Hand-over after today's visit. The customer moulds plastic goods and sells to pet-shop chains. It wants a self-rolling ball toy for small dogs, up to about 11 kg, that are left alone or whose owners are busy. It expects 60,000 a year.

The ball should set off by itself, roll, and hop now and then. It need not steer. It must climb a 1 in 15 slope on a hard floor. It should glow all the way round, so that it can be found in the dark, and chirp loudly enough to be heard across a room.

- Diameter 60 to 76 mm: too big to swallow, small enough to carry.
- Mass 180 g at most.
- 3.5 hours of mixed play on a charge, and 90 minutes for a full charge.
- It charges from ordinary USB-C leads, with plug bodies up to 12.5 x 6.5 mm.

It will be bitten, dropped and left on wet grass. Allow for a bite of 300 N, drops of 1 m onto tiles, and 3 N m from an owner's hands twisting it. Dust and splash protection is IP54. The outside should be kind to teeth and quiet on floors. Any grease that a dog could lick must be food grade. If the ball can be opened, the drive must stay dead while it is open.

The customer aims at a factory cost of 9 dollars, packed. Its tool room builds straightforward moulds but none with rotating cores, and it won't buy one for this job. Final assembly is by hand with ordinary bench tools, and it buys metal parts in.

# The design

**What can turn a closed ball**

A sealed ball can only push on the floor through its own weight. At the brief's limits, 180 g and 76 mm, a 1 in 15 slope needs 0.18 × 9.81 × 38 / 15 = 4.5 mN m. Something inside must hang that far off centre, and it must also be able to throw the ball upwards.

A small cart running round the inside would roll the ball, but nothing in it whirls, so it would not hop. I hang a weighted core between two pivots on the polar axis instead. The motor tries to lift the weight, and the reaction turns the shell. With more torque the core goes right over and whirls, and the ball hops. All the electrics ride in the core, so no sliding contacts are needed.

The core comes to about 110 g. A 48 g counterweight centred 9.2 mm off the axis and a 19 g motor and pinion at 14.5 mm outweigh the cell and board opposite. That puts the core's centre of mass about 5.5 mm out: 0.11 × 9.81 × 5.5 = 5.9 mN m. Tungsten would pull harder, but iron already clears 4.5, and the cost aim settles it. The weight has one constant section, so it can be pressed and sintered in a single level.

Hopping starts when the core's pull equals the ball's weight. With a 163 g ball that is √(0.163 × 9.81 / (0.11 × 0.0055)) = 51 rad/s, or 490 rpm. A size 130 can motor gives 2 mN m rated, 6.3 at stall and 8,000 rpm free. Driving directly, its rated torque can't lift the core. Through a 30:1 gearbox it tops out at 267 rpm and never hops. One spur pair of 12 and 46 teeth, module 0.5, gives 3.83:1: about 7 mN m rated after losses, 22 at peak, and some 1,500 rpm loaded. Its 14.5 mm centre distance also puts the motor where its mass helps. The pinion is hobbed brass and the wheel moulded acetal.

**A soft outside on a stiff inside**

Foam alone can't carry pivots or a seal, and bare hard plastic is noisy and bad for teeth. So each half is a 2.2 mm polycarbonate liner under about 4.4 mm of expanded TPU. Solid rubber at 1.15 g/cm³ would add about 50 cm³ × 0.8 = 40 g and take the ball to 203 g, over the limit. The foam also flexes off its mould, so the grip grooves and the paw need no slides. The glowing band sits about 1.6 mm below the foam rims, so the ball rolls on foam.

For charging I could put a plugged port in the shell, but a dog would chew the plug out. I leave both liners without a hole and let the halves unscrew. The thread is 57.5 mm across with a pitch of 2 mm, and opens in two turns. A rotating core is ruled out, so the female thread is a single turn of 345 degrees in an open ring, where two plain cores meet along its crest. Two slides form the male thread. The ring is also the light band; it is glued into the upper liner, whose clear skirt lets UV through to cure the joint.

At 3 N m, with greased friction near 0.1, the thread pulls about 470 N. Over roughly 170 × 1.3 mm of root that is 2 MPa. The ring's glue lap, about 390 mm² at 30 mm radius, sees 0.3 MPa. A silicone O-ring, 54 x 2, sits below the thread, stretched 2 % and squeezed 20 %. Thread and ring carry food-grade grease.

**Pivots, and the switch that guards them**

At the lower pole the output wheel's 6 mm square head plugs into the lower liner. Two flanged, oil-filled bronze bushes carry the wheel in the core. At the upper pole a steel plunger, 5.92 mm thick, runs in a bronze bush staked into the upper liner. A spring pushes it out with 1.6 N. With the shell shut, the plunger is held in and its flange closes a detector switch. With the shell off, it moves out 1.5 mm and the switch opens. The switch holds on a transistor in the motor's supply, so opening it stops the motor without the controller's program. A broken solder joint also reads as open, so the motor stays dead.

A drop on the equator loads the pivots hardest sideways. The core carries 0.11 × 9.81 × 1 = 1.08 J. If the foam gives 1.6 mm until the band lands and the shell flexes 0.6 mm more, with the force rising evenly, the peak is 2 × 1.08 / 0.0022 = 980 N, about 490 N a pivot. The plunger overhangs its housing, so the shank's bore sees about twice its pivot load: 980 N on 5.9 × 4.3 mm, or 39 MPa. The flange's rim pushes back with about 475 N on 7.9 × 1.2 mm, or 50 MPa. At the other pole the wheel levers its small upper bush against the housing with about 360 N on 6 × 1.5 mm, or 40 MPa. That is near or over the limit of ABS, so the housing is polycarbonate, which yields at about 60 MPa. These three seats are still the weak places in the core. In a drop on a pole the core can shift 0.5 mm, at the lower end by bending its bulkhead, before its end face lands on the liner's socket.

**Filling the core**

The housing is two polycarbonate halves with 1.5 mm walls, parted through the axis so that motor, bushes and plunger simply lie in. Four 2 mm screws close it. Their pilot holes are about 1.7 mm wide, because the 1.6 mm that suits ABS would strain polycarbonate bosses more and could crack them. It is translucent, because the light comes from inside: five pixels on a strip round the weight and motor, and three on the board. The core clears the liners' domes by 1 mm.

The cell is a 450 mAh pouch, 27 mm long; a 30 mm one would not fit between the bulkhead and the plunger's seat. It is taped to a flat floor, with a foam cushion toward the board. The board stands in front and carries the charger, controller, motor bridge, sounder and button. The USB-C socket points 36 degrees up from the equator, so the largest plug body clears the lower half's neck by about 2.7 mm. Three short sets of leads, from cell, motor and light strip, plug into the board. None of them flexes in use.

Assembly is by hand. The cell, then the motor with its weight, the wheel, the plunger and the board go into the back half from the front. The leads are plugged in, the cell's last, and the front half closes over them. The core drops into the lower shell and the upper half screws on. For service, unscrew the ball and take out four screws.

At about 240 balls a working day, or one every two minutes of an eight-hour shift, one mould per injection-moulded part keeps up at about a minute a shot. The foam covers' cycle has to be asked of their moulder.

**Against the brief**

- Diameter: met, 69 mm within 60 to 76.
- Mass: met by calculation, 163 g against 180.
- Setting off by itself: to be tested, once the controller's program is written.
- Slope: not yet shown. This ball needs 3.7 mN m and has 5.9, which leaves 2.2 for rolling drag, or about 4 % of its weight at its radius. The foam's drag has to be measured.
- Hopping: met by calculation, 1,500 rpm against 490.
- Play time: to be tested. I estimate a mean draw of 0.103 A, so 0.45 × 0.9 / 0.103 = 3.9 hours. Steady hopping would empty the cell in about one.
- Charging time: to be tested. A linear charger beside the cell would have to stay at 0.3 A because of its heat, and 0.45 / 0.3 = 90 minutes even without the final taper, so 95 to 105 from flat. The charger is therefore a switching one that gives 0.45 A: 0.45 / 0.45 = 60 minutes, and 75 with the same 15 at most for the taper, which leaves 15 for a longer one. The cell is specified for that current; its maker must confirm it, and the charge has to be timed.
- USB-C leads: the largest plug body fits, 2.7 mm clear of the neck. C-to-C leads give power only with a 5.1 kΩ resistor from each CC pin to ground, which the circuit notes don't show yet.
- Bite of 300 N: to be tested. A bare 4 mm tooth would bring the liner about to yield, by estimate; I rely on the foam to spread it. How far it does has to be worked out too; if that is too little, the 2.2 mm liners must grow thicker into the foam.
- Drop of 1 m: to be tested, on the equator and on both poles, with the three pivot seats and the lower bulkhead watched. The sum leaves ABS no margin, so both housing halves are moulded in polycarbonate, which yields at about 60 MPa against the 50 above; it costs a little more and adds 2.6 g, and the screw bosses and oily bush seats must be checked for cracks.
- Twist of 3 N m: met by calculation, 2 MPa in the thread against polycarbonate's 60, and 0.3 MPa in a UV acrylic that holds several.
- IP54: to be tested. The core itself is not sealed, so wet hands matter while the ball is open.
- Soft, quiet outside: foam throughout except the sunken band; noise to be tested.
- Glow all round and chirp: to be tested. The chirp has to pass through a closed shell.
- Grease: met, food grade in the thread, the seal and the upper pivot; the gears' grease stays inside the screwed core. The bushes are ordered with food-grade oil too.
- Dead when open: missed. The switch opens with the shell and cuts off the motor without the program, but a finger that presses the plunger in closes it again. The motor's supply needs a switch that only the closed shell can work, and no finger. A ring magnet in the upper liner could work a magnetic switch in the core, but the magnet's strength and the switch's place have to be worked out and tried, with the steel plunger, the iron weight and the motor's own magnets so near. The model that follows still lacks this switch, and it can't be released before it has one.
- Moulds without rotating cores, and hand assembly: met, with two slides and plain cores, and with a screwdriver, soldering iron, hand press, hot staking tip and UV lamp on the bench. The weight, pinion, plunger and spring are to be bought in, made to drawing. The foam covers need a steam-chest machine, so the customer may have to buy them in.
- 9 dollars: not costed. Parts, assembly and packing have to be priced before release. The iron weight, the single gear pair, the plain thread cores and the lack of sliding contacts serve it.

design.py (build123d, millimetres) builds the pieces and their assembly, and ends with product, the parts list, where each made piece names the folder of its shop programs. Its other words: bodies: what moves as one, the first standing still; joins: how the copies of a body hold; joints: a tree, each at 0 in the pose drawn; holds_by: the pair that keeps a setting, or hand, or load; flexible: thin and springy; stops: copies that meet at the end of a range; couples: gears, screws, belts and cables; followers: pushed along until they touch; rolls: how it runs on the floor; rocks: how it rocks; springs: their two ends; cables: drawn only; order: each copy with the way it comes from, and how far; show: about six seconds of the product at work; set: formed after fitting; comes_out: pulls right out; along: threaded on before the wire is fixed; yearly: how many are made in a year; spec: the ratings, loads, sizes and flows of such a product; turn: leaves its place by turning; lead: screwed in along its way; drives: what moves each axis. Part 1 of 2:

FILE: design.py
"""Self-rolling pet ball, 69 mm: a motor in a weighted core turns a two-part foam shell about its poles."""

from functools import cache
from math import acos, atan2, cos, degrees, hypot, pi, radians, sin, sqrt, tan

from build123d import *


# Shell and housing pieces have their origin at the ball's centre, with z through the poles.

# ---------------------------------------------------------------- outside
BALL_R = 34.5
BAND_H = 5.5
BAND_R = 32.7
RIM_Z = BAND_H / 2
RIM_FILLET = 1.0
GROOVE_W, GROOVE_DEPTH = 2.5, 0.9  # the foam's pebbled skin is a texture of the tool
# Grooves: start, middle and end as (longitude from the front, latitude).
UPPER_GROOVES = [
    ((12, 21), (15.5, 16.5), (18.5, 12)),
    ((19, 35), (27.5, 26), (33.5, 14)),
    ((23, 52.5), (41, 37), (50, 16.5)),
    ((39, 63.5), (56, 44), (63.5, 20)),
    ((69, 62), (74, 42), (77, 20)),
]
CROWN_DIMPLES = [((19, 64), (21.5, 65), (24, 66)), ((-8, 73), (-5, 74), (-2, 75)), ((-56, 64.5), (-58, 65.5), (-60, 66.5)), ((-81, 56), (-82, 57), (-83, 58))]
LOWER_START = -16
# Lower grooves: longitude of the start, then middle and end as (turn from the start, latitude).
LOWER_GROOVES = [
    (-83, (-9, -26), (-20, -36)),
    (-66, (-9, -26), (-20, -36)),
    (-49, (-9, -26), (-20, -36)),
    (-32, (-10, -27), (-22, -39)),
    (-15, (-11, -31), (-24, -45)),
    (0.5, (-9, -32), (-20, -48)),
    (17, (-7, -29), (-12.5, -42)),
    (39, (-7, -25.5), (-15, -35.5)),
    (58, (-12, -34), (-29, -49.5)),
    (77, (-12, -33), (-27, -47)),
]
PAW_AT, PAW_TURN = (-29, 35), 32  # longitude and latitude; its lean to the right
PAW_RING_R, PAW_RING_W, PAW_RING_DEPTH, PAW_DEPTH, PAW_EDGE = 12.9, 1.2, 0.5, 0.8, 0.25
PAW_SHIFT = 1.3  # of the paw within its ring
PAW_TOES = [(2.9, 5.1, 4.1, 5.8, 4), (6.5, 0.2, 3.8, 5.3, 24)]  # across, along, width, length, splay
PAW_PAD = [(0, 0.8), (1.9, 0.0), (3.1, -2.0), (4.9, -3.7), (5.6, -5.6), (4.6, -7.3), (2.4, -7.5), (0, -7.0)]  # right half

# ---------------------------------------------------------------- liners
DRAFT = 0.5
RUNNING = 0.2  # play on the diameter of moulded bearings
LEAD_IN = 0.3
LINER_R, LINER_WALL = 30, 2.2
ROOM_R = LINER_R - LINER_WALL
GLUE = 0.05  # bond line
THREAD_D, THREAD_PITCH, THREAD_TURNS, NECK_ARC = 57.5, 2, 2, 660  # right-hand; turns to open, and degrees of the male thread
THREAD_DEPTH, THREAD_PLAY, THREAD_ROOT, THREAD_FLANK, RUN_IN = 1.1, 0.25, 1.3, 20, 20  # the ends rise over RUN_IN degrees
NUT_Z, NUT_ARC = 2.0, 345  # the female thread is one turn in the open light ring, which two plain cores can form
NECK_R, NUT_R = THREAD_D / 2 - THREAD_DEPTH, THREAD_D / 2 + THREAD_PLAY
THREAD_Z = NUT_Z + THREAD_ROOT - (THREAD_DEPTH + THREAD_PLAY) * tan(radians(THREAD_FLANK)) + 0.02  # drawn tight, flank on flank
NECK_BORE, NECK_TOP = 26.2, 7.4
LEDGE_Z, LEDGE_R = -4.6, 31.5  # the light ring is screwed down on it
SKIRT_R, SKIRT_KNEE = 31.15, (30.7, 7.6)
LAP_R, LAP_TOP = 30.05, 5.0  # the light ring's collar, inside the upper liner's skirt
ORING_BORE, ORING_CORD, ORING_STRETCH, ORING_SQUEEZE = 54, 2, 0.02, 0.2  # O-ring 54 x 2
GLAND_Z, GLAND_W, SEAL_LEAD = -2.35, 2.6, (0.65, 1.4)  # the lead-in is 25 degrees, and its mouth 0.5 wider than the ring
GLAND_R = ORING_BORE / 2 * (1 + ORING_STRETCH)
SEAL_R = GLAND_R + ORING_CORD * (1 - ORING_STRETCH / 2) * (1 - ORING_SQUEEZE)
KEYS, KEY_FROM, KEY_TO, KEY_W, KEY_H = 6, 9, 18, 1.3, 1.0  # ribs that key each cover
SOCKET_Z, SOCKET_FLOOR, SOCKET_PLAY, SOCKET_WALL = 24.5, 28.8, 0.15, 1.5  # mouths and floors of the two pole sockets
POLE_PAD_R, POLE_PAD_Z = 5.5, 30.6  # backs each socket
PIVOT_BUSH, PIVOT_PLAY, STAKE_W = (6, 9, 4), 0.1, 0.5  # ISO 2795 bore, outside, length; it slips in, and the boss's rim is heat-staked over it
PIVOT_Z, PIVOT_BORE_R = SOCKET_FLOOR - PIVOT_BUSH[2], (PIVOT_BUSH[1] + PIVOT_PLAY) / 2
PIVOT_MOUTH_R = PIVOT_BORE_R + PIVOT_BUSH[2] * tan(radians(DRAFT + 0.05))

# ---------------------------------------------------------------- drive
MODULE, PINION_TEETH, WHEEL_TEETH, SHIFT, PRESSURE_ANGLE = 0.5, 12, 46, 0.3, 20
PINION_BACKLASH, WHEEL_BACKLASH = 0.04, 0.12
RATIO = WHEEL_TEETH / PINION_TEETH
MOTOR_X = MODULE * (PINION_TEETH + WHEEL_TEETH) / 2
MOTOR_D, MOTOR_FLATS, MOTOR_CORNER, MOTOR_L, SHAFT_D, KNURL_D = 20.1, 15.1, 1.5, 25, 2, 2.06  # can size 130
FRONT_BOSS, REAR_BOSS = (6.15, 1.7), (9.9, 2.3)  # diameter and height, can size 130
LUG_X, LUG_Y, LUG_H = -6.0, 3.0, 1.8  # motor terminals
PINION_Z, PINION_W = -17.95, 3.0
PINION_D = MODULE * (PINION_TEETH + 2 + 2 * SHIFT)
WHEEL_Z, WHEEL_W, WHEEL_WEB, WHEEL_RIM_R = -17.85, 2.6, 1.4, 9.3  # its teeth run 1 under the motor's boss
HUB_BUSH, AXLE_BUSH, BUSH_FLANGE = (8, 11, 5), (3, 6, 2.5), 1  # bore, outside, length; each flange is 1 high and 1 thick
HUB_R, END_FLOAT, AXLE_BOSS_R = 5, 0.25, 2.9
SQUARE, SQUARE_L, HEAD_CORE_R, HEAD_CORE_Z = 6, 4.5, 1.6, -23.1  # drive head
GATE_AT, GATE_SUNK = 1.8, 0.6  # one corner of its end is sunk for the gate's vestige
AXLE_D, AXLE_L, AXLE_Z, AXLE_GRIP, AXLE_RIDGES = 3, 8, -21.6, 0.04, 3.2  # ISO 8745 grooved pin
WEIGHT_R, WEIGHT_X, WEIGHT_TIP, WEIGHT_HALF_W, WEIGHT_H, WEIGHT_CORNER = 22, 3.75, 19.4, 17.8, 24.5, 3
PAD, PAD_AT = (7, 6, 2), (8, 7.5)  # EVA, two on each flat of the weight, squeezed by a quarter

# ---------------------------------------------------------------- interlock
PLUNGER_D, PLUNGER_PLAY, FLANGE_D, FLANGE_T = 6, 0.08, 8, 1.5  # shank and flange both bear in the housing
NOSE_D, NOSE_H = 1.6, 1.3  # finds the bush from 2.4 off the axis
SEAT_Z, SEAT_T, SEAT_W, SEAT_Y = 16.2, 1.2, 4.4, -2.1  # the spring's seat on the back half
STROKE, OVERTRAVEL = 1.5, 0.5
FLANGE_Z = SEAT_Z + OVERTRAVEL
SPRING_D, SPRING_WIRE, SPRING_COILS, SPRING_FREE, SPRING_FITTED, SPRING_ROOM = 3.2, 0.35, 8, 8.6, 6.3, 3.6
DETECTOR, DETECTOR_TOP = (4.2, 2.9, 3.3), 14.9  # across, off the board, along the axis
FEELER, FEELER_Y, FEELER_FREE, FEELER_SPARE = (1.4, 0.9, 4), 2.25, 1.0, 0.7  # its stem is pressed in 1.0 and closes after 0.4

# ---------------------------------------------------------------- core housing
CORE_R = ROOM_R - 1
CORE_SWEEP, CORE_HALF_H, CORE_HALF_T, WALL = 25, 24, 20.8, 1.5
FRONT, BACK = -1, 1  # the halves part on the plane y = 0
RIB = 1.1
BULKHEAD_Z = MOTOR_L / 2 + 0.1
SLEEVE_R, HUB_SEAT_R = 5.3, 7  # outsides of the tubes round the plunger and the hub's bush
HUB_SEAT_Z = HUB_BUSH[2] - BUSH_FLANGE - CORE_HALF_H
AXLE_SEAT_R, AXLE_BUSH_SUNK = 5, 0.6  # bush and axle end below the bulkhead's face, which keeps the cell off them
AXLE_SEAT_Z = BUSH_FLANGE - AXLE_BUSH[2] - AXLE_BUSH_SUNK - BULKHEAD_Z
PARTITION_X, PARTITION_TOP, BOARD_STOP_Z = 2.25, 9.5, -4
WEIGHT_STOP_Z, WEIGHT_STOP_GAP = 3.3, 0.15  # ribs beside the light strip, on which the weight lands in a fall
LIP_INSET, LIP_T, LIP_H, LIP_PLAY = 1.05, 0.95, 1.0, 0.06
LIP_RUNS = [(-1, -17, 8), (1, -9.5, -3), (1, 3, 9.5), (1, 15.5, 18.5)]  # side
SCREWS = [(-10, 21.6), (10, 21.6), (-8.7, -21.6), (8.7, -21.6)]
SCREW_D, SCREW_L, SCREW_SEAT, PILOT_L, WELL_R, BOSS_R = 2, 8, 2.5, 7, 2.05, 2.1
PEGS, PEG_D, PEG_HOLE, PEG_ROOM, POST_R, PEG_POST_R = [(-9.5, 16.7), (-15.8, -14.6)], 2, 2.2, 9, 2.05, 1.5
SOUND_HOLES_AT = (-9, -7)

# ---------------------------------------------------------------- electrics
BOARD_Y, BOARD_T = -5.5, 1.0  # its back face
BOARD_FACE = BOARD_Y - BOARD_T
BOARD_R, BOARD_LEFT, BOARD_RIGHT, BOARD_TOP = 24.1, -22.2, 3.2, 19
BOARD_STEP, BOARD_HEEL = (-6, 15.6), (-12.8, -12.2)  # where it steps round the plunger's sleeve and the wheel
USB_ANGLE, USB_FLAT, USB_MOUTH, USB_EDGE = 36, 25.7, 25.5, 24.3  # above the equator; from the centre
USB_W, USB_H, USB_L = 8.94, 3.16, 6.8  # USB Type-C receptacle, mouth 8.34 x 2.56
USB_LEGS = [(x, depth) for x in (-4.32, 4.32) for depth in (2.6, 6.4)]  # shell legs, aside and behind the mouth
CELL, CELL_AT = (20.5, 10, 27), (-8.35, 4, 1.1)  # pouch 102025 at its largest, with its protection board at the top
CELL_FLOOR = CELL_AT[1] + CELL[1] / 2
CUSHION, CUSHION_AT = (18, 17, 3), (-8.35, -2.5)  # EVA between the cell and the board's low parts, which leaves the cell room to swell
SOUNDER_W, SOUNDER_H, SOUNDER_AT = 8.5, 4, (-15.6, -6.3)
STRIP_W, STRIP_T, STRIP_END, PIXELS, PIXEL_PITCH, PIXEL_W, PIXEL_H = 4, 0.3, 4, 5, 13.9, 2, 0.85  # flexible strip of 72 LEDs a metre
BUTTON_AT, BUTTON_TRAVEL = (-2.5, 11.5), 0.25  # 4 above the neck's rim
SWITCH_W, SWITCH_BODY, SWITCH_H, SWITCH_STEM = 4.5, 3.2, 7, 2.5  # tact switch TL3305C
CAP_D, CAP_FLANGE, CAP_GRIP, CAP_TIGHT, CAP_PROUD = 7, 8.6, 2.5, 0.2, 1.4
CAP_STOP = CORE_HALF_T - WALL + BOARD_FACE - 0.5  # the flange stands clear of the wall, so that the switch is never held down
PH = dict(pitch=2, ends=5.95, width=5, height=6.6, mated=8.6)  # JST PH, surface mount
SH = dict(pitch=1, ends=3, width=2.9, height=4.25, mated=6.3)  # JST SH
PLUG_TIGHT = 0.04  # friction lock of the plugs
CELL_SOCKET, MOTOR_SOCKET, LIGHT_SOCKET = (-4.7, 2.1), (-4.7, -6.6), (-11.2, 8.4)  # middle of each

BOTTOM = (Align.CENTER, Align.CENTER, Align.MIN)
TOP = (Align.CENTER, Align.CENTER, Align.MAX)


# ================================================================ shell
def on_ball(longitude, latitude, r=BALL_R):
    a, b = radians(longitude), radians(latitude)
    return Vector(sin(a) * cos(b), -cos(a) * cos(b), sin(b)) * r


def at_height(r, z):
    """The point of a sphere's outline at height z."""
    return sqrt(r * r - z * z), z


def tangent_from(point, r):
    """Where a line from the point touches the upper part of a sphere's outline."""
    a = atan2(point[1], point[0]) + acos(r / hypot(*point))
    return r * cos(a), r * sin(a)


def round_off(sketch, r, *corners):
    """Fillets the corners of the sketch in hand that lie at these places."""
    fillet([sketch.vertices().sort_by_distance(corner)[0] for corner in corners], r)


def groove(places):
    """The round-ended, half-round groove through three places on the ball."""
    r = (GROOVE_W**2 / 4 + GROOVE_DEPTH**2) / (2 * GROOVE_DEPTH)
    path = Edge.make_three_point_arc(*(on_ball(*p, BALL_R + r - GROOVE_DEPTH) for p in places))
    ends = [Plane(path @ t, x_dir=path @ t - path.arc_center, z_dir=(path % t) * way) for t, way in ((0, -1), (1, 1))]
    axis = Axis(path.arc_center, (path @ 0 - path.arc_center).cross(path % 0))
    flank = Face.revolve(Edge.make_circle(r, ends[0]), degrees(path.length / path.radius), axis)
    quarter = Edge.make_circle(r, Plane.XZ, 0, 90)
    caps = [end * Face.revolve(quarter, 360, Axis.Z) for end in ends]
    return Solid(Shell([flank, *caps]))


def paw():
    """The paw and its ring, as the solids that are sunk into the upper cover."""
    out = on_ball(*PAW_AT, 1)
    place = Plane((0, 0, 0), x_dir=Vector(0, 0, 1).cross(out), z_dir=out).location * Rot(0, 0, -PAW_TURN)
    with BuildPart() as relief:
        with BuildSketch(Plane.XY.offset(BALL_R - 4)):
            with BuildLine():
                Spline(*[(PAW_SHIFT + x, y) for x, y in PAW_PAD + [(-x, y) for x, y in PAW_PAD[-2:0:-1]]], periodic=True)
            make_face()
            for across, along, width, length, splay in PAW_TOES:
                for hand in (-1, 1):
                    with Locations((PAW_SHIFT + hand * across, along)):
                        Ellipse(length / 2, width / 2, rotation=90 - hand * splay)
        extrude(amount=5, dir=(0, 0, 1))
        Sphere(BALL_R - PAW_DEPTH, rotation=(90, 0, 0), mode=Mode.SUBTRACT)
        with BuildSketch(Plane.XZ):
            z, r = at_height(BALL_R, PAW_RING_R)
            cord = (PAW_RING_W**2 / 4 + PAW_RING_DEPTH**2) / (2 * PAW_RING_DEPTH)
            with Locations(Vector(r, z) * (1 + (cord - PAW_RING_DEPTH) / BALL_R)):
                Circle(cord)
        revolve(axis=Axis.Z)
    return [place * solid for solid in relief.solids()]


@cache
def skin(side):
    """One half of the ball as a solid, with its pattern; side 1 is the upper half."""
    with BuildPart() as half:
        with BuildSketch(Plane.XZ) as outline:
            with BuildLine():
                rim = at_height(BALL_R, side * RIM_Z)
                Polyline((0, side * BALL_R), (0, side * RIM_Z), rim)
                RadiusArc(rim, (0, side * BALL_R), -side * BALL_R)
            make_face()
            fillet(outline.vertices().sort_by(Axis.X)[-1], RIM_FILLET)
        revolve(axis=Axis.Z)
        if side > 0:
            behind = [[(180 + hand * a, b) for a, b in g] for g in UPPER_GROOVES for hand in (-1, 1)]
            add([groove(g) for g in UPPER_GROOVES + CROWN_DIMPLES + behind], mode=Mode.SUBTRACT)
            add(paw(), mode=Mode.SUBTRACT)
            field = half.faces().filter_by(GeomType.SPHERE).filter_by(lambda f: len(f.inner_wires()) == 5)[0]
            chamfer([edge for pad in field.inner_wires() for edge in pad.edges()], PAW_EDGE)
        else:
            for turn in (0, 180):  # the back repeats the front
                add([groove([(turn + a, LOWER_START), *((turn + a + da, b) for da, b in rest)]) for a, *rest in LOWER_GROOVES], mode=Mode.SUBTRACT)
    return half.part


@cache
def liner_outside(side, grow=0.0):
    """A liner's outer form with its key ribs; grown by the bond line, it is the hollow of the cover."""
    r = LINER_R + grow
    pad = (POLE_PAD_R + grow, side * (POLE_PAD_Z + grow))
    foot = (pad[0] + 1.5, side * at_height(r, pad[0] + 1.5)[0])
    with BuildPart() as form:
        with BuildSketch(Plane.XZ) as outline:
            with BuildLine():
                if side > 0:
                    corner = (SKIRT_KNEE[0] + grow, SKIRT_KNEE[1])
                    rim = [(SKIRT_R + grow, RIM_Z), (SKIRT_R + grow - 0.05, LAP_TOP + 0.5), corner, tangent_from(corner, r)]
                else:
                    corner = (NECK_BORE + LINER_WALL + grow, LEDGE_Z - grow)
                    rim = [(LEDGE_R + grow, -RIM_Z), (LEDGE_R + grow - 0.05, LEDGE_Z - grow), corner, at_height(r, -11)]
                Polyline(foot, pad, (0, pad[1]), (0, side * RIM_Z), *rim)
                RadiusArc(rim[-1], foot, -side * r)
            make_face()
            round_off(outline, 0.8 - grow, corner, foot)
        revolve(axis=Axis.Z)
        with BuildPart(mode=Mode.PRIVATE) as keys:
            with BuildSketch(Plane.XY.offset(side * 21)):
                with PolarLocations((KEY_FROM + KEY_TO) / 2, KEYS, 30):
                    SlotOverall(KEY_TO - KEY_FROM + 2 * grow, KEY_W + 0.3 + 2 * grow)
            extrude(amount=side * 10, taper=1)
            Sphere(r + KEY_H, mode=Mode.INTERSECT)
        add(keys.part)
    return form.part


def make_cover(side):
    with BuildPart() as cover:
        add(skin(side))
        add(liner_outside(side, GLUE), mode=Mode.SUBTRACT)
    return cover.part


def make_upper_cover():
    return make_cover(1)


def make_lower_cover():
    return make_cover(-1)


def thread(root_r, way, z, arc):
    """The shell thread on a wall of radius root_r; way 1 stands out, -1 in. It starts on +x at height z, and both ends run in from the wall."""
    slope, foot, rise = tan(radians(THREAD_FLANK)), 0.3, THREAD_PITCH * arc / 360
    crest, base = THREAD_ROOT / 2 - THREAD_DEPTH * slope, THREAD_ROOT / 2 + foot * slope
    corners = [(-foot, -base), (THREAD_DEPTH, -crest), (THREAD_DEPTH, crest), (-foot, base)]
    section = Face(Wire.make_polygon([(root_r + way * r, 0, h) for r, h in corners]))
    ridge = Solid.sweep(section, Wire([Edge.make_helix(THREAD_PITCH, rise, root_r)]), is_frenet=True)
    ramp = [(-0.2, -1), (THREAD_DEPTH + 0.1, RUN_IN), (THREAD_DEPTH + 2, RUN_IN), (THREAD_DEPTH + 2, -1)]
    for end, height, onward in ((0, 0, 1), (arc, rise, -1)):
        outline = [Vector(root_r + way * r, 0, height - 1).rotate(Axis.Z, end + onward * a) for r, a in ramp]
        ridge = ridge.cut(Solid.extrude(Face(Wire.make_polygon(outline)), (0, 0, 2)))
    return Pos(0, 0, z) * ridge


@cache
def make_lower_liner():
    gland_top, land_r = GLAND_Z + GLAND_W, SEAL_R - 0.25
    with BuildPart() as liner:
        add(liner_outside(-1))
        with BuildSketch(Plane.XZ) as neck:  # O-ring groove and neck
            Polygon((0, -RIM_Z), (land_r, -RIM_Z), (land_r, GLAND_Z - 0.05), (GLAND_R, GLAND_Z), (GLAND_R, gland_top), (land_r, gland_top + 0.05), (land_r, gland_top + 0.55),
                    (NECK_R, gland_top + 1.0), (NECK_R, NECK_TOP - 0.2), (NECK_R - 0.2, NECK_TOP), (0, NECK_TOP), align=None)
            round_off(neck, 0.3, (GLAND_R, GLAND_Z), (GLAND_R, gland_top))
        revolve(axis=Axis.Z)
        add(thread(NECK_R, 1, THREAD_Z, NECK_ARC))
        with BuildSketch(Plane.XZ):  # room of the core
            with BuildLine():
                knee = (NECK_BORE - 0.2, -at_height(ROOM_R, NECK_BORE - 0.2)[0])
                Polyline((0, -ROOM_R), (0, NECK_TOP), (NECK_BORE + 0.3, NECK_TOP), (NECK_BORE, NECK_TOP - 0.5), knee)
                RadiusArc(knee, (0, -ROOM_R), ROOM_R)
            make_face()
        revolve(axis=Axis.Z, mode=Mode.SUBTRACT)
        with BuildSketch(Plane.XY.offset(-SOCKET_FLOOR)):  # boss of the square socket
            side = SQUARE + SOCKET_PLAY + 2 * LINER_WALL
            RectangleRounded(side, side, 2.5)
        extrude(amount=SOCKET_FLOOR - SOCKET_Z, taper=1)
        with BuildSketch(Plane.XY.offset(-SOCKET_FLOOR)):
            RectangleRounded(SQUARE + SOCKET_PLAY, SQUARE + SOCKET_PLAY, 0.6)
        extrude(amount=SOCKET_FLOOR - SOCKET_Z, taper=-DRAFT, mode=Mode.SUBTRACT)
        mouth = liner.faces().filter_by(Plane.XY).filter_by_position(Axis.Z, -SOCKET_Z - 0.01, -SOCKET_Z + 0.01)[0]
        chamfer(mouth.inner_wires()[0].edges(), LEAD_IN)
        floor = liner.faces().filter_by(GeomType.SPHERE).filter_by(lambda f: abs(f.radius - ROOM_R) < 0.01)[0]
        fillet(floor.edges().filter_by(lambda e: all(v.Z < -SOCKET_Z for v in e.vertices())), 0.8)
    return liner.part


@cache
def make_upper_liner():
    """As it is once its rim is staked over the pivot bush."""
    bore = PIVOT_BORE_R
    with BuildPart() as liner:
        add(liner_outside(1))
        with BuildSketch(Plane.XZ) as room:  # lap for the light ring, dome, and the socket of the pivot bush
            with BuildLine():
                corner = (NUT_R - 0.03, NECK_TOP - 0.1)
                boss = at_height(ROOM_R, bore + SOCKET_WALL + 0.1)[::-1]
                Polyline(boss, (bore + SOCKET_WALL, SOCKET_Z), (bore - STAKE_W, SOCKET_Z), (bore - STAKE_W, PIVOT_Z), (PIVOT_MOUTH_R, PIVOT_Z), (bore, SOCKET_FLOOR),
                         (0, SOCKET_FLOOR), (0, RIM_Z), (LAP_R + GLUE + 0.2, RIM_Z), (LAP_R + GLUE + 0.02, RIM_Z + LEAD_IN), (LAP_R + GLUE - 0.02, LAP_TOP + GLUE), (NUT_R, LAP_TOP + GLUE),
                         corner, tangent_from(corner, ROOM_R))
                RadiusArc(tangent_from(corner, ROOM_R), boss, -ROOM_R)
            make_face()
            round_off(room, 0.8, boss, corner)
            round_off(room, 0.25, (bore, SOCKET_FLOOR))
        revolve(axis=Axis.Z, mode=Mode.SUBTRACT)
    return liner.part


@cache
def make_light_ring():
    """The band that shows; it is the upper half's mouth, with the seal's bore and the female thread."""
    lean, seal_top = tan(radians(2 * DRAFT)), GLAND_Z + GLAND_W + 0.65
    with BuildPart() as ring:
        with BuildSketch(Plane.XZ):
            Polygon((SEAL_R + SEAL_LEAD[0], -RIM_Z), (BAND_R + lean * RIM_Z, -RIM_Z), (BAND_R - lean * RIM_Z, RIM_Z), (LAP_R + 0.02, RIM_Z), (LAP_R - 0.02, LAP_TOP - 0.2), (LAP_R - 0.2, LAP_TOP),
                    (NUT_R, LAP_TOP), (NUT_R, seal_top + 0.3), (SEAL_R - 2 * lean, seal_top), (SEAL_R, SEAL_LEAD[1] - RIM_Z), align=None)
        revolve(axis=Axis.Z)
        add(thread(NUT_R, -1, NUT_Z, NUT_ARC))
    return ring.part


def make_o_ring():
    """As it sits, stretched on its groove."""
    with BuildPart() as ring:
        Torus(GLAND_R + ORING_CORD / 2 - 0.02, ORING_CORD / 2 * (1 - ORING_STRETCH / 2))
    return ring.part


def bush(bore, outside, length, flange=0):
    """An oil-filled bronze bush; a flange is at z = 0."""
    r, big = bore / 2 + 0.01, outside / 2
    head = [(big, flange), (big + flange, flange), (big + flange, 0)] if flange else [(big, 0.2), (big - 0.2, 0)]
    with BuildPart() as sleeve:
        with BuildSketch(Plane.XZ):
            Polygon((r + 0.2, 0), (r, 0.2), (r, length - 0.2), (r + 0.2, length), (big - 0.2, length), (big, length - 0.2), *head, align=None)
        revolve(axis=Axis.Z)
    return sleeve.part


def make_pivot_bush():
    return bush(*PIVOT_BUSH)


# ================================================================ drive
def involute_teeth(teeth, shift, backlash):
    """Outline of a spur gear with a tooth on +x."""
    pitch_r = MODULE * teeth / 2
    base_r, tip_r, root_r = pitch_r * cos(radians(PRESSURE_ANGLE)), pitch_r + MODULE * (1 + shift), pitch_r - MODULE * (1.25 - shift)
    half = (MODULE * (pi / 2 + 2 * shift * tan(radians(PRESSURE_ANGLE))) - backlash) / (2 * pitch_r)
    roll = lambda r: tan(acos(min(base_r / r, 1))) - acos(min(base_r / r, 1))
    start = max(base_r, root_r)
    flank = [(r, half + roll(pitch_r) - roll(r)) for r in (start + (tip_r - start) * t for t in (0, 0.15, 0.4, 0.7, 1))]
    edges = []
    for n in range(teeth):
        at = lambda r, a: Vector(r * cos(a + 2 * pi * n / teeth), r * sin(a + 2 * pi * n / teeth))
        foot = flank[0][1]
        for hand in (-1, 1):
            edges.append(Edge.make_spline([at(r, hand * a) for r, a in flank]))
            if root_r < base_r:
                edges.append(Edge.make_line(at(root_r, hand * foot), at(base_r, hand * foot)))
        edges.append(Edge.make_three_point_arc(at(tip_r, -flank[-1][1]), at(tip_r, 0), at(tip_r, flank[-1][1])))
        edges.append(Edge.make_three_point_arc(at(root_r, foot), at(root_r, pi / teeth), at(root_r, 2 * pi / teeth - foot)))
    return Face(Wire(edges))


def make_pinion():
    with BuildPart() as pinion:
        extrude(involute_teeth(PINION_TEETH, SHIFT, PINION_BACKLASH), PINION_W, dir=(0, 0, 1))
        with BuildSketch(Plane.XZ):  # the turned blank, with a lead-in on the motor's side
            bore, r = SHAFT_D / 2, PINION_D / 2 + 0.01
            Polygon((bore, 0), (r - 0.2, 0), (r, 0.2), (r, PINION_W - 0.2), (r - 0.2, PINION_W), (bore + 0.3, PINION_W), (bore, PINION_W - 0.3), align=None)
        revolve(axis=Axis.Z, mode=Mode.INTERSECT)
    return pinion.part


@cache
def make_output_wheel():
    tip, journal_r, hub_z = -SOCKET_FLOOR, (HUB_BUSH[0] - RUNNING) / 2, HUB_SEAT_Z + BUSH_FLANGE + END_FLOAT
    web_low, web_high = WHEEL_Z + (WHEEL_W - WHEEL_WEB) / 2, WHEEL_Z + (WHEEL_W + WHEEL_WEB) / 2
    thrust_z, bore = AXLE_SEAT_Z - BUSH_FLANGE - 0.03, (AXLE_D - AXLE_GRIP) / 2
    with BuildPart() as wheel:
        extrude(Pos(0, 0, WHEEL_Z) * Rot(0, 0, 180 / WHEEL_TEETH) * involute_teeth(WHEEL_TEETH, -SHIFT, WHEEL_BACKLASH), WHEEL_W, dir=(0, 0, 1))
        Cylinder(WHEEL_RIM_R, 60, mode=Mode.SUBTRACT)
        with BuildSketch(Plane.XZ) as section:  # axle boss, web, hub and journal
            Polygon((0, AXLE_Z), (bore, AXLE_Z), (bore, thrust_z - LEAD_IN), (bore + LEAD_IN, thrust_z), (AXLE_BOSS_R, thrust_z), (AXLE_BOSS_R + 0.5, web_high),
                    (WHEEL_RIM_R, web_high), (WHEEL_RIM_R, web_low), (HUB_R + 0.1, web_low), (HUB_R, hub_z), (journal_r, hub_z), (journal_r, tip + SQUARE_L),
                    (HEAD_CORE_R, tip + SQUARE_L), (HEAD_CORE_R - 0.05, HEAD_CORE_Z), (0, HEAD_CORE_Z), align=None)
            round_off(section, 0.45, (AXLE_BOSS_R + 0.5, web_high), (HUB_R + 0.1, web_low), (HEAD_CORE_R, HEAD_CORE_Z))
        revolve(axis=Axis.Z)
        fillet(wheel.edges().filter_by(GeomType.CIRCLE).filter_by(lambda e: abs(e.radius - WHEEL_RIM_R) < 0.01).filter_by_position(Axis.Z, web_low - 0.01, web_high + 0.01), 0.4)
        with BuildSketch(Plane.XY.offset(tip)):
            RectangleRounded(SQUARE, SQUARE, 1.1)
        extrude(amount=SQUARE_L, taper=-DRAFT - 0.05)
        chamfer(wheel.faces().sort_by(Axis.Z)[0].edges(), LEAD_IN)
        with Locations((0, 0, tip)):
            Cone(HEAD_CORE_R + 0.07, HEAD_CORE_R, SQUARE_L, align=BOTTOM, mode=Mode.SUBTRACT)
        with Locations((GATE_AT - 1, GATE_AT - 1, tip)):
            Box(SQUARE, SQUARE, GATE_SUNK, align=Align.MIN, mode=Mode.SUBTRACT)
    return wheel.part


def make_hub_bush():
    return bush(*HUB_BUSH, BUSH_FLANGE)


def make_axle_bush():
    return bush(*AXLE_BUSH, BUSH_FLANGE)


def make_axle():
    with BuildPart() as axle:
        Cylinder(AXLE_D / 2 - 0.01, AXLE_L, align=BOTTOM)
        chamfer(axle.edges().filter_by(GeomType.CIRCLE), 0.2)
        for n in range(3):  # ridges on the half that bites into the wheel
            with BuildSketch(Plane.XZ.rotated((0, 0, 120 * n))):
                Polygon((AXLE_D / 2 - 0.1, 0.2), (AXLE_RIDGES / 2, 0.6), (AXLE_D / 2 - 0.03, AXLE_L / 2), (AXLE_D / 2 - 0.1, AXLE_L / 2), align=None)
            extrude(amount=0.1, both=True)
    return axle.part


def motor_can(grow=0.0):
    with BuildPart() as can:
        with BuildSketch() as section:
            Circle(MOTOR_D / 2 + grow)
            Rectangle(MOTOR_FLATS + 2 * grow, 2 * MOTOR_D, mode=Mode.INTERSECT)
            fillet(section.vertices(), MOTOR_CORNER + grow)
        extrude(amount=MOTOR_L / 2 + grow, both=True)
        fillet(can.faces().filter_by(Plane.XY).edges(), 1 + grow)
    return can.part


def make_motor():
    with BuildPart() as motor:
        add(motor_can())
        with Locations((0, 0, -MOTOR_L / 2)):
            Cylinder(FRONT_BOSS[0] / 2, FRONT_BOSS[1], align=TOP)
        with Locations((0, 0, MOTOR_L / 2)):
            Cylinder(REAR_BOSS[0] / 2, REAR_BOSS[1], align=BOTTOM)
            with Locations((LUG_X, -LUG_Y), (LUG_X, LUG_Y)):
                Box(0.4, 1.5, LUG_H, align=BOTTOM)
        with Locations((0, 0, MOTOR_L / 2 + 1.05)):
            Cylinder(SHAFT_D / 2 + 0.03, 2 * MOTOR_L, align=TOP, mode=Mode.SUBTRACT)
    return motor.part


def make_motor_shaft():
    with BuildPart() as shaft:
        with Locations((0, 0, PINION_Z)):
            Cylinder(SHAFT_D / 2, MOTOR_L / 2 + 1 - PINION_Z, align=BOTTOM)
        chamfer(shaft.edges().sort_by(Axis.Z)[0], 0.2)
        with Locations((0, 0, PINION_Z + 0.4)):  # straight knurl
            Cylinder(KNURL_D / 2, PINION_W - 0.4, align=BOTTOM)
    return shaft.part


def weight_outline():
    with BuildSketch() as outline:
        Circle(WEIGHT_R)
        with Locations((WEIGHT_X, 0)):
            Rectangle(WEIGHT_TIP - WEIGHT_X, 2 * WEIGHT_HALF_W, align=(Align.MIN, Align.CENTER), mode=Mode.INTERSECT)
        with BuildSketch(mode=Mode.SUBTRACT):
            with Locations((MOTOR_X, 0)):
                Circle(MOTOR_D / 2 + 0.2)
                Rectangle(MOTOR_FLATS + 0.4, 2 * MOTOR_D, mode=Mode.INTERSECT)
        shoulders = [(at_height(WEIGHT_R, WEIGHT_HALF_W)[0], side * WEIGHT_HALF_W) for side in (FRONT, BACK)]
        fillet(outline.vertices().filter_by(lambda v: all(v.distance_to(p) > 0.1 for p in shoulders)), 0.6)
        round_off(outline, WEIGHT_CORNER, *shoulders)
    return outline.sketch


def make_counterweight():
    with BuildPart() as weight:
        extrude(weight_outline(), WEIGHT_H / 2, both=True)
    return weight.part


def make_foam_pad():
    with BuildPart() as pad:
        with BuildSketch():
            RectangleRounded(*PAD[:2], 1)
        extrude(amount=PAD[2])
    return pad.part


# ================================================================ interlock
def plunger_profile():
    """(radius, z) from the floor of the spring's room round to the nose."""
    room, shank, flange = SPRING_ROOM / 2, (PLUNGER_D - PLUNGER_PLAY) / 2, (FLANGE_D - PLUNGER_PLAY) / 2
    top, floor = FLANGE_Z + FLANGE_T, SEAT_Z + SPRING_FITTED
    return [(0, floor), (room - 0.15, floor), (room, floor - 0.15), (room, FLANGE_Z + 0.2), (room + 0.2, FLANGE_Z), (flange - 0.15, FLANGE_Z), (flange, FLANGE_Z + 0.15),
            (flange, top - 0.15), (flange - 0.15, top), (shank + 0.15, top), (shank, top + 0.15), (shank, SOCKET_FLOOR - NOSE_H - 0.2), (shank - 0.2, SOCKET_FLOOR - NOSE_H + 0.1),
            (NOSE_D / 2, SOCKET_FLOOR), (0, SOCKET_FLOOR)]


def make_plunger():
    """The upper pivot. Its flange lands on the spring's seat long before the spring is solid."""
    with BuildPart() as plunger:
        with BuildSketch(Plane.XZ):
            Polygon(*plunger_profile(), align=None)
        revolve(axis=Axis.Z)
    return plunger.part


def make_plunger_spring():
    with BuildPart() as spring:
        Cylinder(SPRING_D / 2, SPRING_FITTED, align=BOTTOM)
        Cylinder(SPRING_D / 2 - SPRING_WIRE, SPRING_FITTED, align=BOTTOM, mode=Mode.SUBTRACT)
    return spring.part


def make_detector():
    """The board is at y = 0, and the top at z = 0."""
    with BuildPart() as switch:
        Box(*DETECTOR, align=(Align.CENTER, Align.MIN, Align.MAX))
        with Locations((0, FEELER_Y)):
            Box(FEELER[0] + 0.1, FEELER[1] + 0.1, DETECTOR_TOP - FLANGE_Z + FEELER[2] + FEELER_SPARE, align=TOP, mode=Mode.SUBTRACT)
    return switch.part


def make_detector_stem():
    with BuildPart() as stem:
        Box(*FEELER, align=TOP)
        fillet(stem.edges().filter_by(Axis.Y).group_by(Axis.Z)[-1], 0.4)
    return stem.part


# ================================================================ core housing
def across(side, y):
    """The sketch plane at depth y in one half; its x and y are the ball's x and z."""
    return Plane.XZ.offset(-side * y)


def usb_plane(distance):
    """Square to the USB socket's mouth: z points out of it, y toward the back half."""
    out = Vector(-cos(radians(USB_ANGLE)), 0, sin(radians(USB_ANGLE)))
    return Plane(out * distance, x_dir=Vector(0, 1, 0).cross(out), z_dir=out)


@cache
def core_form(side, inset=0.0):
    """One half of the core as a solid, inset from its outside: a box whose corners the ball cuts off."""
    r, sweep_r = CORE_R - inset, CORE_SWEEP - inset
    with BuildPart() as form:
        with BuildSketch(Plane.XZ) as outline:
            Circle(r)
            Rectangle(sweep_r, 2 * r, align=(Align.MIN, Align.CENTER), mode=Mode.INTERSECT)
            fillet(outline.vertices().group_by(Axis.X)[-1], 8 - inset)
        revolve(axis=Axis.Z, revolution_arc=side * 180)
        with BuildSketch(across(side, 0)):
            Rectangle(4 * r, 2 * (CORE_HALF_H - inset))
            with Locations(Rot(0, 0, 180 - USB_ANGLE) * Pos(USB_FLAT - inset, 0)):
                Rectangle(4 * r, 4 * r, align=(Align.MIN, Align.CENTER), mode=Mode.SUBTRACT)
        extrude(amount=-side * (CORE_HALF_T - inset), taper=1, mode=Mode.INTERSECT)
        fillet(form.faces().filter_by(Plane.XZ).sort_by(Axis.Y)[-1 if side > 0 else 0].edges(), 2.5 - inset)
    return form.part


def rib(side, x0, x1, z0, z1, tip=0.0):
    """A drafted rib that stands on a half's flat; its top lies at depth tip, past the parting if that is negative."""
    depth = CORE_HALF_T - tip
    grow = 2 * depth * tan(radians(DRAFT + 0.05))
    with BuildPart() as wall:
        with BuildSketch(across(side, CORE_HALF_T)):
            with Locations(((x0 + x1) / 2, (z0 + z1) / 2)):
                Rectangle(abs(x1 - x0) + grow, abs(z1 - z0) + grow)
        extrude(amount=side * depth, taper=DRAFT + 0.05)
    return wall.part


def pin(side, at, r, start, end, draft=DRAFT + 0.05):
    """A drafted round pin across the core, of radius r at depth start and wider toward depth end."""
    way = side if end > start else -side
    length = abs(end - start)
    return Solid.make_cone(r, r + length * tan(radians(draft)), length, Plane((at[0], side * start, at[1]), x_dir=(1, 0, 0), z_dir=(0, way, 0)))


def screw_notch(at, r, start):
    """A round-ended notch in the back half, open toward the nearer pole."""
    x, z = at
    depth = CORE_HALF_T - start
    width = 2 * (r + depth * tan(radians(DRAFT + 0.05)))
    with BuildPart() as notch:
        with BuildSketch(across(BACK, CORE_HALF_T)):
            with Locations((x, z + (3 if z > 0 else -3))):
                SlotCenterToCenter(6, width, rotation=90)
        extrude(amount=depth, taper=DRAFT + 0.05)
    return notch.part


def screw_wells():
    return [screw_notch(at, WELL_R, SCREW_SEAT).fuse(pin(BACK, at, SCREW_D / 2 + 0.15, 0, SCREW_SEAT)) for at in SCREWS]


def pivot_tubes(side):
    """Outside radius, inner end and pole of the plunger's sleeve and of the hub's seat."""
    return [(SLEEVE_R, SEAT_Z + (0.05 if side == FRONT else -SEAT_T), 1), (HUB_SEAT_R, HUB_SEAT_Z, -1)]


def pivot_channels(side):
    """Core the two pivot blocks out from the outside: each leaves a half tube on a stiff channel."""
    return [rib(side, WALL - r, r - WALL, z + pole * WALL, pole * CORE_R, 2).cut(Solid.make_cylinder(r, 4 * CORE_R, Plane.XY.offset(-2 * CORE_R)))
            for r, z, pole in pivot_tubes(side)]


def cell_recess():
    """Behind the cell the back wall steps in, so that the pouch lies flat on it."""
    return rib(BACK, -CORE_R, PARTITION_X - 0.2, -BULKHEAD_Z + 0.1, SEAT_Z - SEAT_T - 0.1, CELL_FLOOR + WALL)


def half_bore(x, d, z0, z1):
    """A bore along z that the halves share, with a lead-in at each edge of the parting."""
    r = d / 2
    with BuildPart() as bore:
        with BuildSketch(Plane.XY.offset(z0)):
            with Locations((x, 0)):
                Circle(r)
                Polygon((r + LEAD_IN, 0), (r - 0.4, 1), (0.4 - r, 1), (-r - LEAD_IN, 0), (0.4 - r, -1), (r - 0.4, -1), align=None)
        extrude(amount=z1 - z0)
    return bore.part


def post_hollows():
    """Core the front half's two board posts out from the outside, up to the holes of the pegs."""
    return [pin(FRONT, at, PEG_D / 2, PEG_ROOM, CORE_HALF_T) for at in PEGS]


def usb_slot(width, y0, y1, inner, outer):
    """A drafted slot for the USB socket between the depths y0 and y1."""
    with BuildPart() as slot:
        with BuildSketch(usb_plane(inner)):
            lean = abs(y1 - y0) * tan(radians(3))
            Polygon((-width / 2 - lean, y0), (-width / 2, y1), (width / 2, y1), (width / 2 + lean, y0), align=None)
        extrude(amount=outer - inner, dir=usb_plane(0).z_dir)
    return slot.part


def wall_openings(side):
    """What passes through a half's wall from inside: the hub's bush and the plunger, and in front the socket, the button and the sound holes."""
    openings = [half_bore(0, HUB_BUSH[1] - 0.03, -CORE_HALF_H - 2, HUB_SEAT_Z), half_bore(0, PLUNGER_D + PLUNGER_PLAY, SEAT_Z, CORE_HALF_H + 2)]
    if side == FRONT:
        spots = [(0, 0)] + [(3 * cos(n * pi / 3), 3 * sin(n * pi / 3)) for n in range(6)]
        openings += [usb_slot(USB_W + 0.6, 0, BOARD_Y - 0.15, USB_EDGE - 2, CORE_R + 1), pin(side, BUTTON_AT, CAP_D / 2 + 0.3, CORE_HALF_T, CORE_HALF_T - 2 * WALL, 1)]
        openings += [pin(side, (SOUND_HOLES_AT[0] + x, SOUND_HOLES_AT[1] + z), 0.7, CORE_HALF_T, CORE_HALF_T - 2 * WALL, 1) for x, z in spots]
    return openings


def lip(play):
    """The tongue on the back half's rim, along both sides; with play, the rebate for it in the front half."""
    with BuildPart() as tongue:
        for inset, taper, mode in ((LIP_INSET - play, 0, Mode.ADD), (LIP_INSET + LIP_T + play, 1.5, Mode.SUBTRACT)):
            rim = core_form(FRONT, inset).faces().filter_by(Plane.XZ).sort_by(Axis.Y)[-1]
            extrude(Pos(0, -LIP_H - 2 * play, 0) * rim, LIP_H + 6, dir=(0, 1, 0), taper=taper, mode=mode)
        with BuildSketch(Plane.XZ):
            for x, z0, z1 in LIP_RUNS:
                with Locations((x * CORE_SWEEP, (z0 + z1) / 2)):
                    Rectangle(CORE_SWEEP, z1 - z0 + 2 * play)
        extrude(amount=8, both=True, mode=Mode.INTERSECT)
    return tongue.part


def housing_shell(side):
    """The wall of one half, eased at the motor's corners and round the pinion."""
    with BuildPart() as shell:
        add(core_form(side))
        add(core_form(side, WALL), mode=Mode.SUBTRACT)
        add(Pos(MOTOR_X, 0, 0) * motor_can(0.12), mode=Mode.SUBTRACT)
        with BuildPart(mode=Mode.SUBTRACT):
            Sphere(CORE_R - WALL + 0.45, rotation=(0, 0, 180))
            with Locations((MOTOR_X, 0, -BULKHEAD_Z - WALL - 0.5)):
                Cylinder(PINION_D / 2 + 0.6, 8, rotation=(0, 0, 180), align=TOP, mode=Mode.INTERSECT)
    return shell.part


def housing_ribs(side):
    """Bulkheads, pivot blocks, stops of motor and weight, and board posts."""
    board = -BOARD_FACE + 0.1 if side == FRONT else BOARD_Y  # depth at which this half meets the board
    with BuildPart() as ribs:
        add(rib(side, -AXLE_SEAT_R if side == FRONT else PEGS[1][0], CORE_R, -BULKHEAD_Z - WALL, -BULKHEAD_Z))
        add(rib(side, -AXLE_SEAT_R, AXLE_SEAT_R, AXLE_SEAT_Z, -BULKHEAD_Z))
        add(rib(side, MOTOR_X - REAR_BOSS[0] / 2 + 0.6, CORE_R, BULKHEAD_Z, BULKHEAD_Z + WALL))
        add([rib(side, -r, r, z, pole * CORE_HALF_H) for r, z, pole in pivot_tubes(side)])
        for pole in (-1, 1):
            add(rib(side, MOTOR_X + MOTOR_FLATS / 2 + 0.3, CORE_R, pole * 5 - RIB / 2, pole * 5 + RIB / 2, 0.5))
            add(rib(side, PAD_AT[0] - PAD[0] / 2, PAD_AT[0] + PAD[0] / 2, pole * WEIGHT_STOP_Z - RIB / 2, pole * WEIGHT_STOP_Z + RIB / 2, WEIGHT_HALF_W + WEIGHT_STOP_GAP))
        add([pin(side, at, POST_R if side == FRONT else PEG_POST_R, board, CORE_HALF_T, 0.6) for at in PEGS])
    return ribs.part


def seats():
    """What both halves share inside: the motor's bosses, the axle's bush, and the rooms of the three flanges. The screws pinch each bush by 0.03."""
    under = -BULKHEAD_Z - WALL
    return [half_bore(MOTOR_X, FRONT_BOSS[0] + 0.04, under - 0.3, 0.3 - BULKHEAD_Z), half_bore(MOTOR_X, REAR_BOSS[0] + 0.1, BULKHEAD_Z - 0.3, BULKHEAD_Z + WALL + 0.3),
            half_bore(0, AXLE_BUSH[1] - 0.03, AXLE_SEAT_Z, -BULKHEAD_Z + 0.06), half_bore(0, AXLE_BUSH[1] + 2 * BUSH_FLANGE + 0.4, AXLE_SEAT_Z - 0.5, AXLE_SEAT_Z),
            half_bore(0, HUB_BUSH[1] + 2 * BUSH_FLANGE + 0.4, HUB_SEAT_Z, HUB_SEAT_Z + 2),
            half_bore(0, FLANGE_D + PLUNGER_PLAY, SEAT_Z, FLANGE_Z + FLANGE_T + STROKE)]


def within_wall(side):
    """The room that ribs may fill: into the wall, and past the parting."""
    return core_form(side, 0.6).fuse(core_form(-side, WALL + 0.2))


@cache
def make_housing_front():
    with BuildPart() as half:
        add(housing_ribs(FRONT))
        add([pin(FRONT, at, BOSS_R, 0, CORE_HALF_T) for at in SCREWS])
        add(rib(FRONT, PEGS[0][0] - RIB, PEGS[0][0], PEGS[0][1], SCREWS[0][1], 0.2 - BOARD_FACE))  # ties the upper post to its screw boss
        add(rib(FRONT, PARTITION_X, PARTITION_X + RIB, -BULKHEAD_Z - 1, BOARD_STOP_Z, 0.1 - BOARD_FACE))  # stiffens the bulkhead and holds the board's edge
        add(within_wall(FRONT), mode=Mode.INTERSECT)
        add(housing_shell(FRONT))
        add(seats() + wall_openings(FRONT), mode=Mode.SUBTRACT)
        add(lip(LIP_PLAY), mode=Mode.SUBTRACT)
        add(usb_slot(USB_W + 2.3, 0, BOARD_FACE - 0.15, USB_EDGE - 3, USB_EDGE + 0.12) & core_form(FRONT, 0.95), mode=Mode.SUBTRACT)  # room for the board's tongue
        for at in SCREWS:  # pilot holes with a lead-in
            add([pin(FRONT, at, 0.42 * SCREW_D - 0.03, PILOT_L, 0), pin(FRONT, at, 0.8, 0.4, 0, 35)], mode=Mode.SUBTRACT)
        add([pin(FRONT, at, PEG_HOLE / 2, PEG_ROOM, -BOARD_FACE) for at in PEGS] + post_hollows() + pivot_channels(FRONT), mode=Mode.SUBTRACT)
    return half.part

@cache
def make_housing_back():
    cell_left, shelf = CELL_AT[0] - CELL[0] / 2 - 0.3, SEAT_Z - SEAT_T
    with BuildPart() as half:
        add(housing_ribs(BACK))
        add([screw_notch(at, WELL_R + 0.95, 0) for at in SCREWS])
        add(rib(BACK, -CORE_R, PARTITION_X + RIB, -BULKHEAD_Z - WALL + 0.15, shelf + WALL, CELL_FLOOR))  # the cell's floor
        add(rib(BACK, PARTITION_X, PARTITION_X + RIB, -BULKHEAD_Z + 0.25, PARTITION_TOP, BOARD_Y))  # parts the cell from the weight
        add(rib(BACK, PARTITION_X, PARTITION_X + RIB, -BULKHEAD_Z - 1, PARTITION_TOP, BOARD_Y).split(Plane.XZ, Keep.BOTTOM))  # behind the parting it is one with the bulkhead, and backs the wheel's thrust
        add([rib(BACK, cell_left - RIB, cell_left, pole * 4, pole * 8, 2) for pole in (-1, 1)])
        add(rib(BACK, PEGS[0][0] - RIB / 2, PEGS[0][0] + RIB / 2, shelf, SCREWS[0][1] - WELL_R - 0.4, 0.5))
        add(rib(BACK, -SEAT_W / 2, SEAT_W / 2, shelf + 0.03, SEAT_Z - 0.02, SEAT_Y))
        add(within_wall(BACK), mode=Mode.INTERSECT)
        add(housing_shell(BACK))
        add(lip(0) & core_form(BACK, 0.6).fuse(core_form(FRONT, 0.6)))
        with BuildSketch(Plane.XZ):  # closes the front half's slot above the USB socket
            with Locations(Rot(0, 0, 180 - USB_ANGLE) * Pos(USB_FLAT - 0.8, 0)):
                Rectangle(1.2, USB_W)
        extrude(amount=-BOARD_Y - USB_H - 0.2, taper=2)
        add(seats() + wall_openings(BACK), mode=Mode.SUBTRACT)
        add(screw_wells() + pivot_channels(BACK) + [cell_recess()], mode=Mode.SUBTRACT)
        for at in PEGS:
            add([pin(BACK, at, PEG_D / 2, BOARD_FACE - 1, BOARD_Y, 0.1), pin(BACK, at, PEG_D / 2 - 0.25, BOARD_FACE - 1.4, BOARD_FACE - 1, 32)])
    return half.part


def make_screw():
    with BuildPart() as screw:
        with BuildSketch(Plane.XZ):
            Polygon((0, -SCREW_L), (0.2, -SCREW_L), (SCREW_D / 2, 1.6 - SCREW_L), (SCREW_D / 2, 0), (1.9, 0), (1.9, 0.96), (1.3, 1.66), (0, 1.66), align=None)
        revolve(axis=Axis.Z)
        with BuildSketch(Plane.XY.offset(1.66)):
            Rectangle(2, 0.5)
            Rectangle(0.5, 2)
        extrude(amount=-0.9, mode=Mode.SUBTRACT)
    return screw.part


# ================================================================ electrics
def pin_row(middle, ways, pitch):
    return [(middle[0] + pitch * (n - (ways - 1) / 2), middle[1]) for n in range(ways)]


def board_outline():
    """Trimmed to the housing's curve, with a tongue under the USB socket; its x and y are the ball's x and z."""
    with BuildSketch() as outline:
        Circle(BOARD_R)
        with BuildSketch(mode=Mode.INTERSECT):
            Polygon((BOARD_LEFT, -BOARD_TOP), (BOARD_HEEL[0], -BOARD_TOP), BOARD_HEEL, (BOARD_RIGHT, BOARD_HEEL[1]), (BOARD_RIGHT, BOARD_STEP[1]),
                    BOARD_STEP, (BOARD_STEP[0] - 1, BOARD_TOP), (BOARD_LEFT, BOARD_TOP), align=None)
        with BuildSketch(mode=Mode.ADD):
            tongue = [(20, -5.4), (USB_EDGE - 0.4, -5.4), (USB_EDGE, -4.85), (USB_EDGE, 4.85), (USB_EDGE - 0.4, 5.4), (20, 5.4)]
            Polygon(*tongue, rotation=180 - USB_ANGLE, align=None)
        round_off(outline, 1, BOARD_HEEL, BOARD_STEP)
    return outline.sketch


def make_board():
    with BuildPart() as board:
        extrude(board_outline(), BOARD_T)
        with Locations(*PEGS):
            Hole(PEG_HOLE / 2)
        with BuildSketch():
            with Locations(*[Rot(0, 0, 180 - USB_ANGLE) * Pos(USB_MOUTH - depth, x) for x, depth in USB_LEGS]):
                SlotOverall(1.2, 0.6)
        extrude(amount=BOARD_T, mode=Mode.SUBTRACT)
    return board.part


def make_usb_socket():
    """Mouth at z = 0, underside at y = 0."""
    with BuildPart() as socket:
        with BuildSketch():
            with Locations((0, USB_H / 2)):
                RectangleRounded(USB_W, USB_H, 1.3)
        extrude(amount=-USB_L)
        with BuildSketch():
            with Locations((0, USB_H / 2)):
                RectangleRounded(8.34, 2.56, 1.1)
        extrude(amount=-6.2, mode=Mode.SUBTRACT)
        with Locations((0, USB_H / 2, -1.5)):
            Box(6.69, 0.7, 4.7, align=TOP)
        with Locations(*[(x, -0.9, -depth) for x, depth in USB_LEGS]):
            Box(0.28, 0.9 + USB_H / 2, 0.8, align=(Align.CENTER, Align.MIN, Align.CENTER))
    return socket.part


def make_switch():
    with BuildPart() as switch:
        Box(SWITCH_W, SWITCH_W, SWITCH_BODY, align=BOTTOM)
        with GridLocations(6, 3, 2, 2):
            Box(1.5, 0.7, 0.3, align=BOTTOM)
        with Locations((0, 0, 1 - BUTTON_TRAVEL)):
            Cylinder(SWITCH_STEM / 2 + 0.05, SWITCH_BODY, align=BOTTOM, mode=Mode.SUBTRACT)
    return switch.part


def make_switch_stem():
    with BuildPart() as stem:
        with Locations((0, 0, 1)):
            Cylinder(SWITCH_STEM / 2, SWITCH_H - 1, align=BOTTOM)
        chamfer(stem.edges().sort_by(Axis.Z)[-1], 0.2)
    return stem.part


def make_button_cap():
    """z = 0 on the board's face."""
    foot, face, stop = SWITCH_H - CAP_GRIP, CORE_HALF_T + BOARD_FACE + CAP_PROUD, CAP_STOP
    bore = (SWITCH_STEM - CAP_TIGHT) / 2
    with BuildPart() as cap:
        with BuildSketch(Plane.XZ) as section:
            Polygon((0, face - 1.6), (0.7, face - 1.6), (0.8, SWITCH_H), (bore, SWITCH_H), (bore, foot + 0.3), (bore + 0.25, foot), (2.3, foot), (2.42, stop - 1),
                    (CAP_FLANGE / 2, stop - 1), (CAP_FLANGE / 2 - 0.03, stop), (CAP_D / 2, stop), (CAP_D / 2 - 0.04, face), (0, face), align=None)
            round_off(section, 0.4, (CAP_D / 2, face), (2.42, stop - 1), (0.7, face - 1.6))
        revolve(axis=Axis.Z)
        with Locations((0, 0, face + 14.7)):  # finger dish
            Sphere(15, mode=Mode.SUBTRACT)
    return cap.part


def lead_socket(ways, pitch, ends, width, height, mated):
    """A keyed top-entry header; the origin is under its middle, on the board."""
    length = pitch * (ways - 1) + ends
    with BuildPart() as socket:
        Box(length, width, height, align=BOTTOM)
        with Locations((0, 0, 1.5)):
            Box(length - 1.6, width - 1, height, align=BOTTOM, mode=Mode.SUBTRACT)
            with Locations((0, width / 2)):
                Box(pitch, 1, height, align=BOTTOM, mode=Mode.SUBTRACT)
        with Locations(*pin_row((0, 0), ways, pitch)):
            Box(pitch / 4, pitch / 4, height - 1, align=BOTTOM)
    return socket.part


def lead_plug(ways, pitch, ends, width, height, mated):
    length = pitch * (ways - 1) + ends - 1.6
    with BuildPart() as plug:
        with Locations((0, 0, 1.5)):
            Box(length, width - 1 + PLUG_TIGHT, mated - 1.5, align=BOTTOM)
            with Locations((0, width / 2 - 0.5)):
                Box(pitch - 0.2, 1, mated - 1.5, align=BOTTOM)
        with Locations((0, 0, height)):
            Box(length + 1, width - 1, mated - height, align=BOTTOM)
        with Locations(*pin_row((0, 0), ways, pitch)):
            Box(pitch / 4, pitch / 4, height - 0.8, align=BOTTOM, mode=Mode.SUBTRACT)
    return plug.part


def make_cell_socket():
    return lead_socket(3, **PH)


def make_cell_plug():
    return lead_plug(3, **PH)


def make_motor_socket():
    return lead_socket(2, **PH)


def make_motor_plug():
    return lead_plug(2, **PH)


def make_light_socket():
    return lead_socket(3, **SH)


def make_light_plug():
    return lead_plug(3, **SH)


def strip_path():
    """The way of the light strip's back: from the weight's back flat, taut over the motor, to its front flat."""
    across = MOTOR_FLATS / 2 - MOTOR_CORNER
    corner = Vector(MOTOR_X + across, at_height(MOTOR_D / 2 - MOTOR_CORNER, across)[0])
    out = Vector(1, 0).rotate(Axis.Z, degrees(atan2(corner.Y, corner.X) + acos((WEIGHT_R - MOTOR_CORNER) / corner.length)))
    shoulder = Vector(at_height(WEIGHT_R - WEIGHT_CORNER, WEIGHT_HALF_W - WEIGHT_CORNER))
    with BuildLine() as path:
        flat = Line((STRIP_END, WEIGHT_HALF_W), (shoulder.X, WEIGHT_HALF_W))
        bend = RadiusArc(flat @ 1, shoulder.normalized() * WEIGHT_R, WEIGHT_CORNER)
        flank = RadiusArc(bend @ 1, out * WEIGHT_R, WEIGHT_R)
        bridge = Line(flank @ 1, corner + out * MOTOR_CORNER)
        edge = RadiusArc(bridge @ 1, corner + Vector(MOTOR_CORNER, 0), MOTOR_CORNER)
        mirror(about=Plane.XZ)
        Line(edge @ 1, ((edge @ 1).X, -(edge @ 1).Y))
    return path.wire()


def make_light_strip():
    path = strip_path()
    with BuildPart() as strip:
        with BuildSketch():
            with BuildLine():
                add(path)
                Line(path @ 0, path @ 1)
            inside = make_face()
            offset(amount=STRIP_T)
            add(inside, mode=Mode.SUBTRACT)
            split(bisect_by=Plane.YZ.offset(STRIP_END + 0.01))
        extrude(amount=STRIP_W / 2, both=True)
        for n in range(PIXELS):
            t = 0.5 + (n - (PIXELS - 1) / 2) * PIXEL_PITCH / path.length
            out = (path % t).cross(Vector(0, 0, 1))
            with Locations(Plane(path @ t, x_dir=(0, 0, 1), z_dir=out if out.dot(path @ t) > 0 else -out).offset(0.1)):
                Box(PIXEL_W, PIXEL_W, STRIP_T + PIXEL_H - 0.1, align=BOTTOM)
    return strip.part


def make_cell():
    with BuildPart() as cell:
        Box(*CELL)
        fillet(cell.edges(), 1)
    return cell.part


def make_cell_cushion():
    with BuildPart() as cushion:
        with BuildSketch():
            RectangleRounded(*CUSHION[:2], 1)
        extrude(amount=CUSHION[2])
    return cushion.part


def make_sounder():
    with BuildPart() as sounder:
        Box(SOUNDER_W, SOUNDER_W, SOUNDER_H, align=BOTTOM)
        chamfer(sounder.edges().filter_by(Axis.Z), 1.2)
        with Locations((0, 0, SOUNDER_H)):
            Cylinder(0.75, 0.6, align=TOP, mode=Mode.SUBTRACT)
    return sounder.part


# ================================================================ assembly
def on_board(x=0.0, z=0.0, y=BOARD_FACE):
    """Stands a piece on the board's front face, its z toward the viewer."""
    return Pos(x, y, z + BALL_R) * Rot(90, 0, 0)
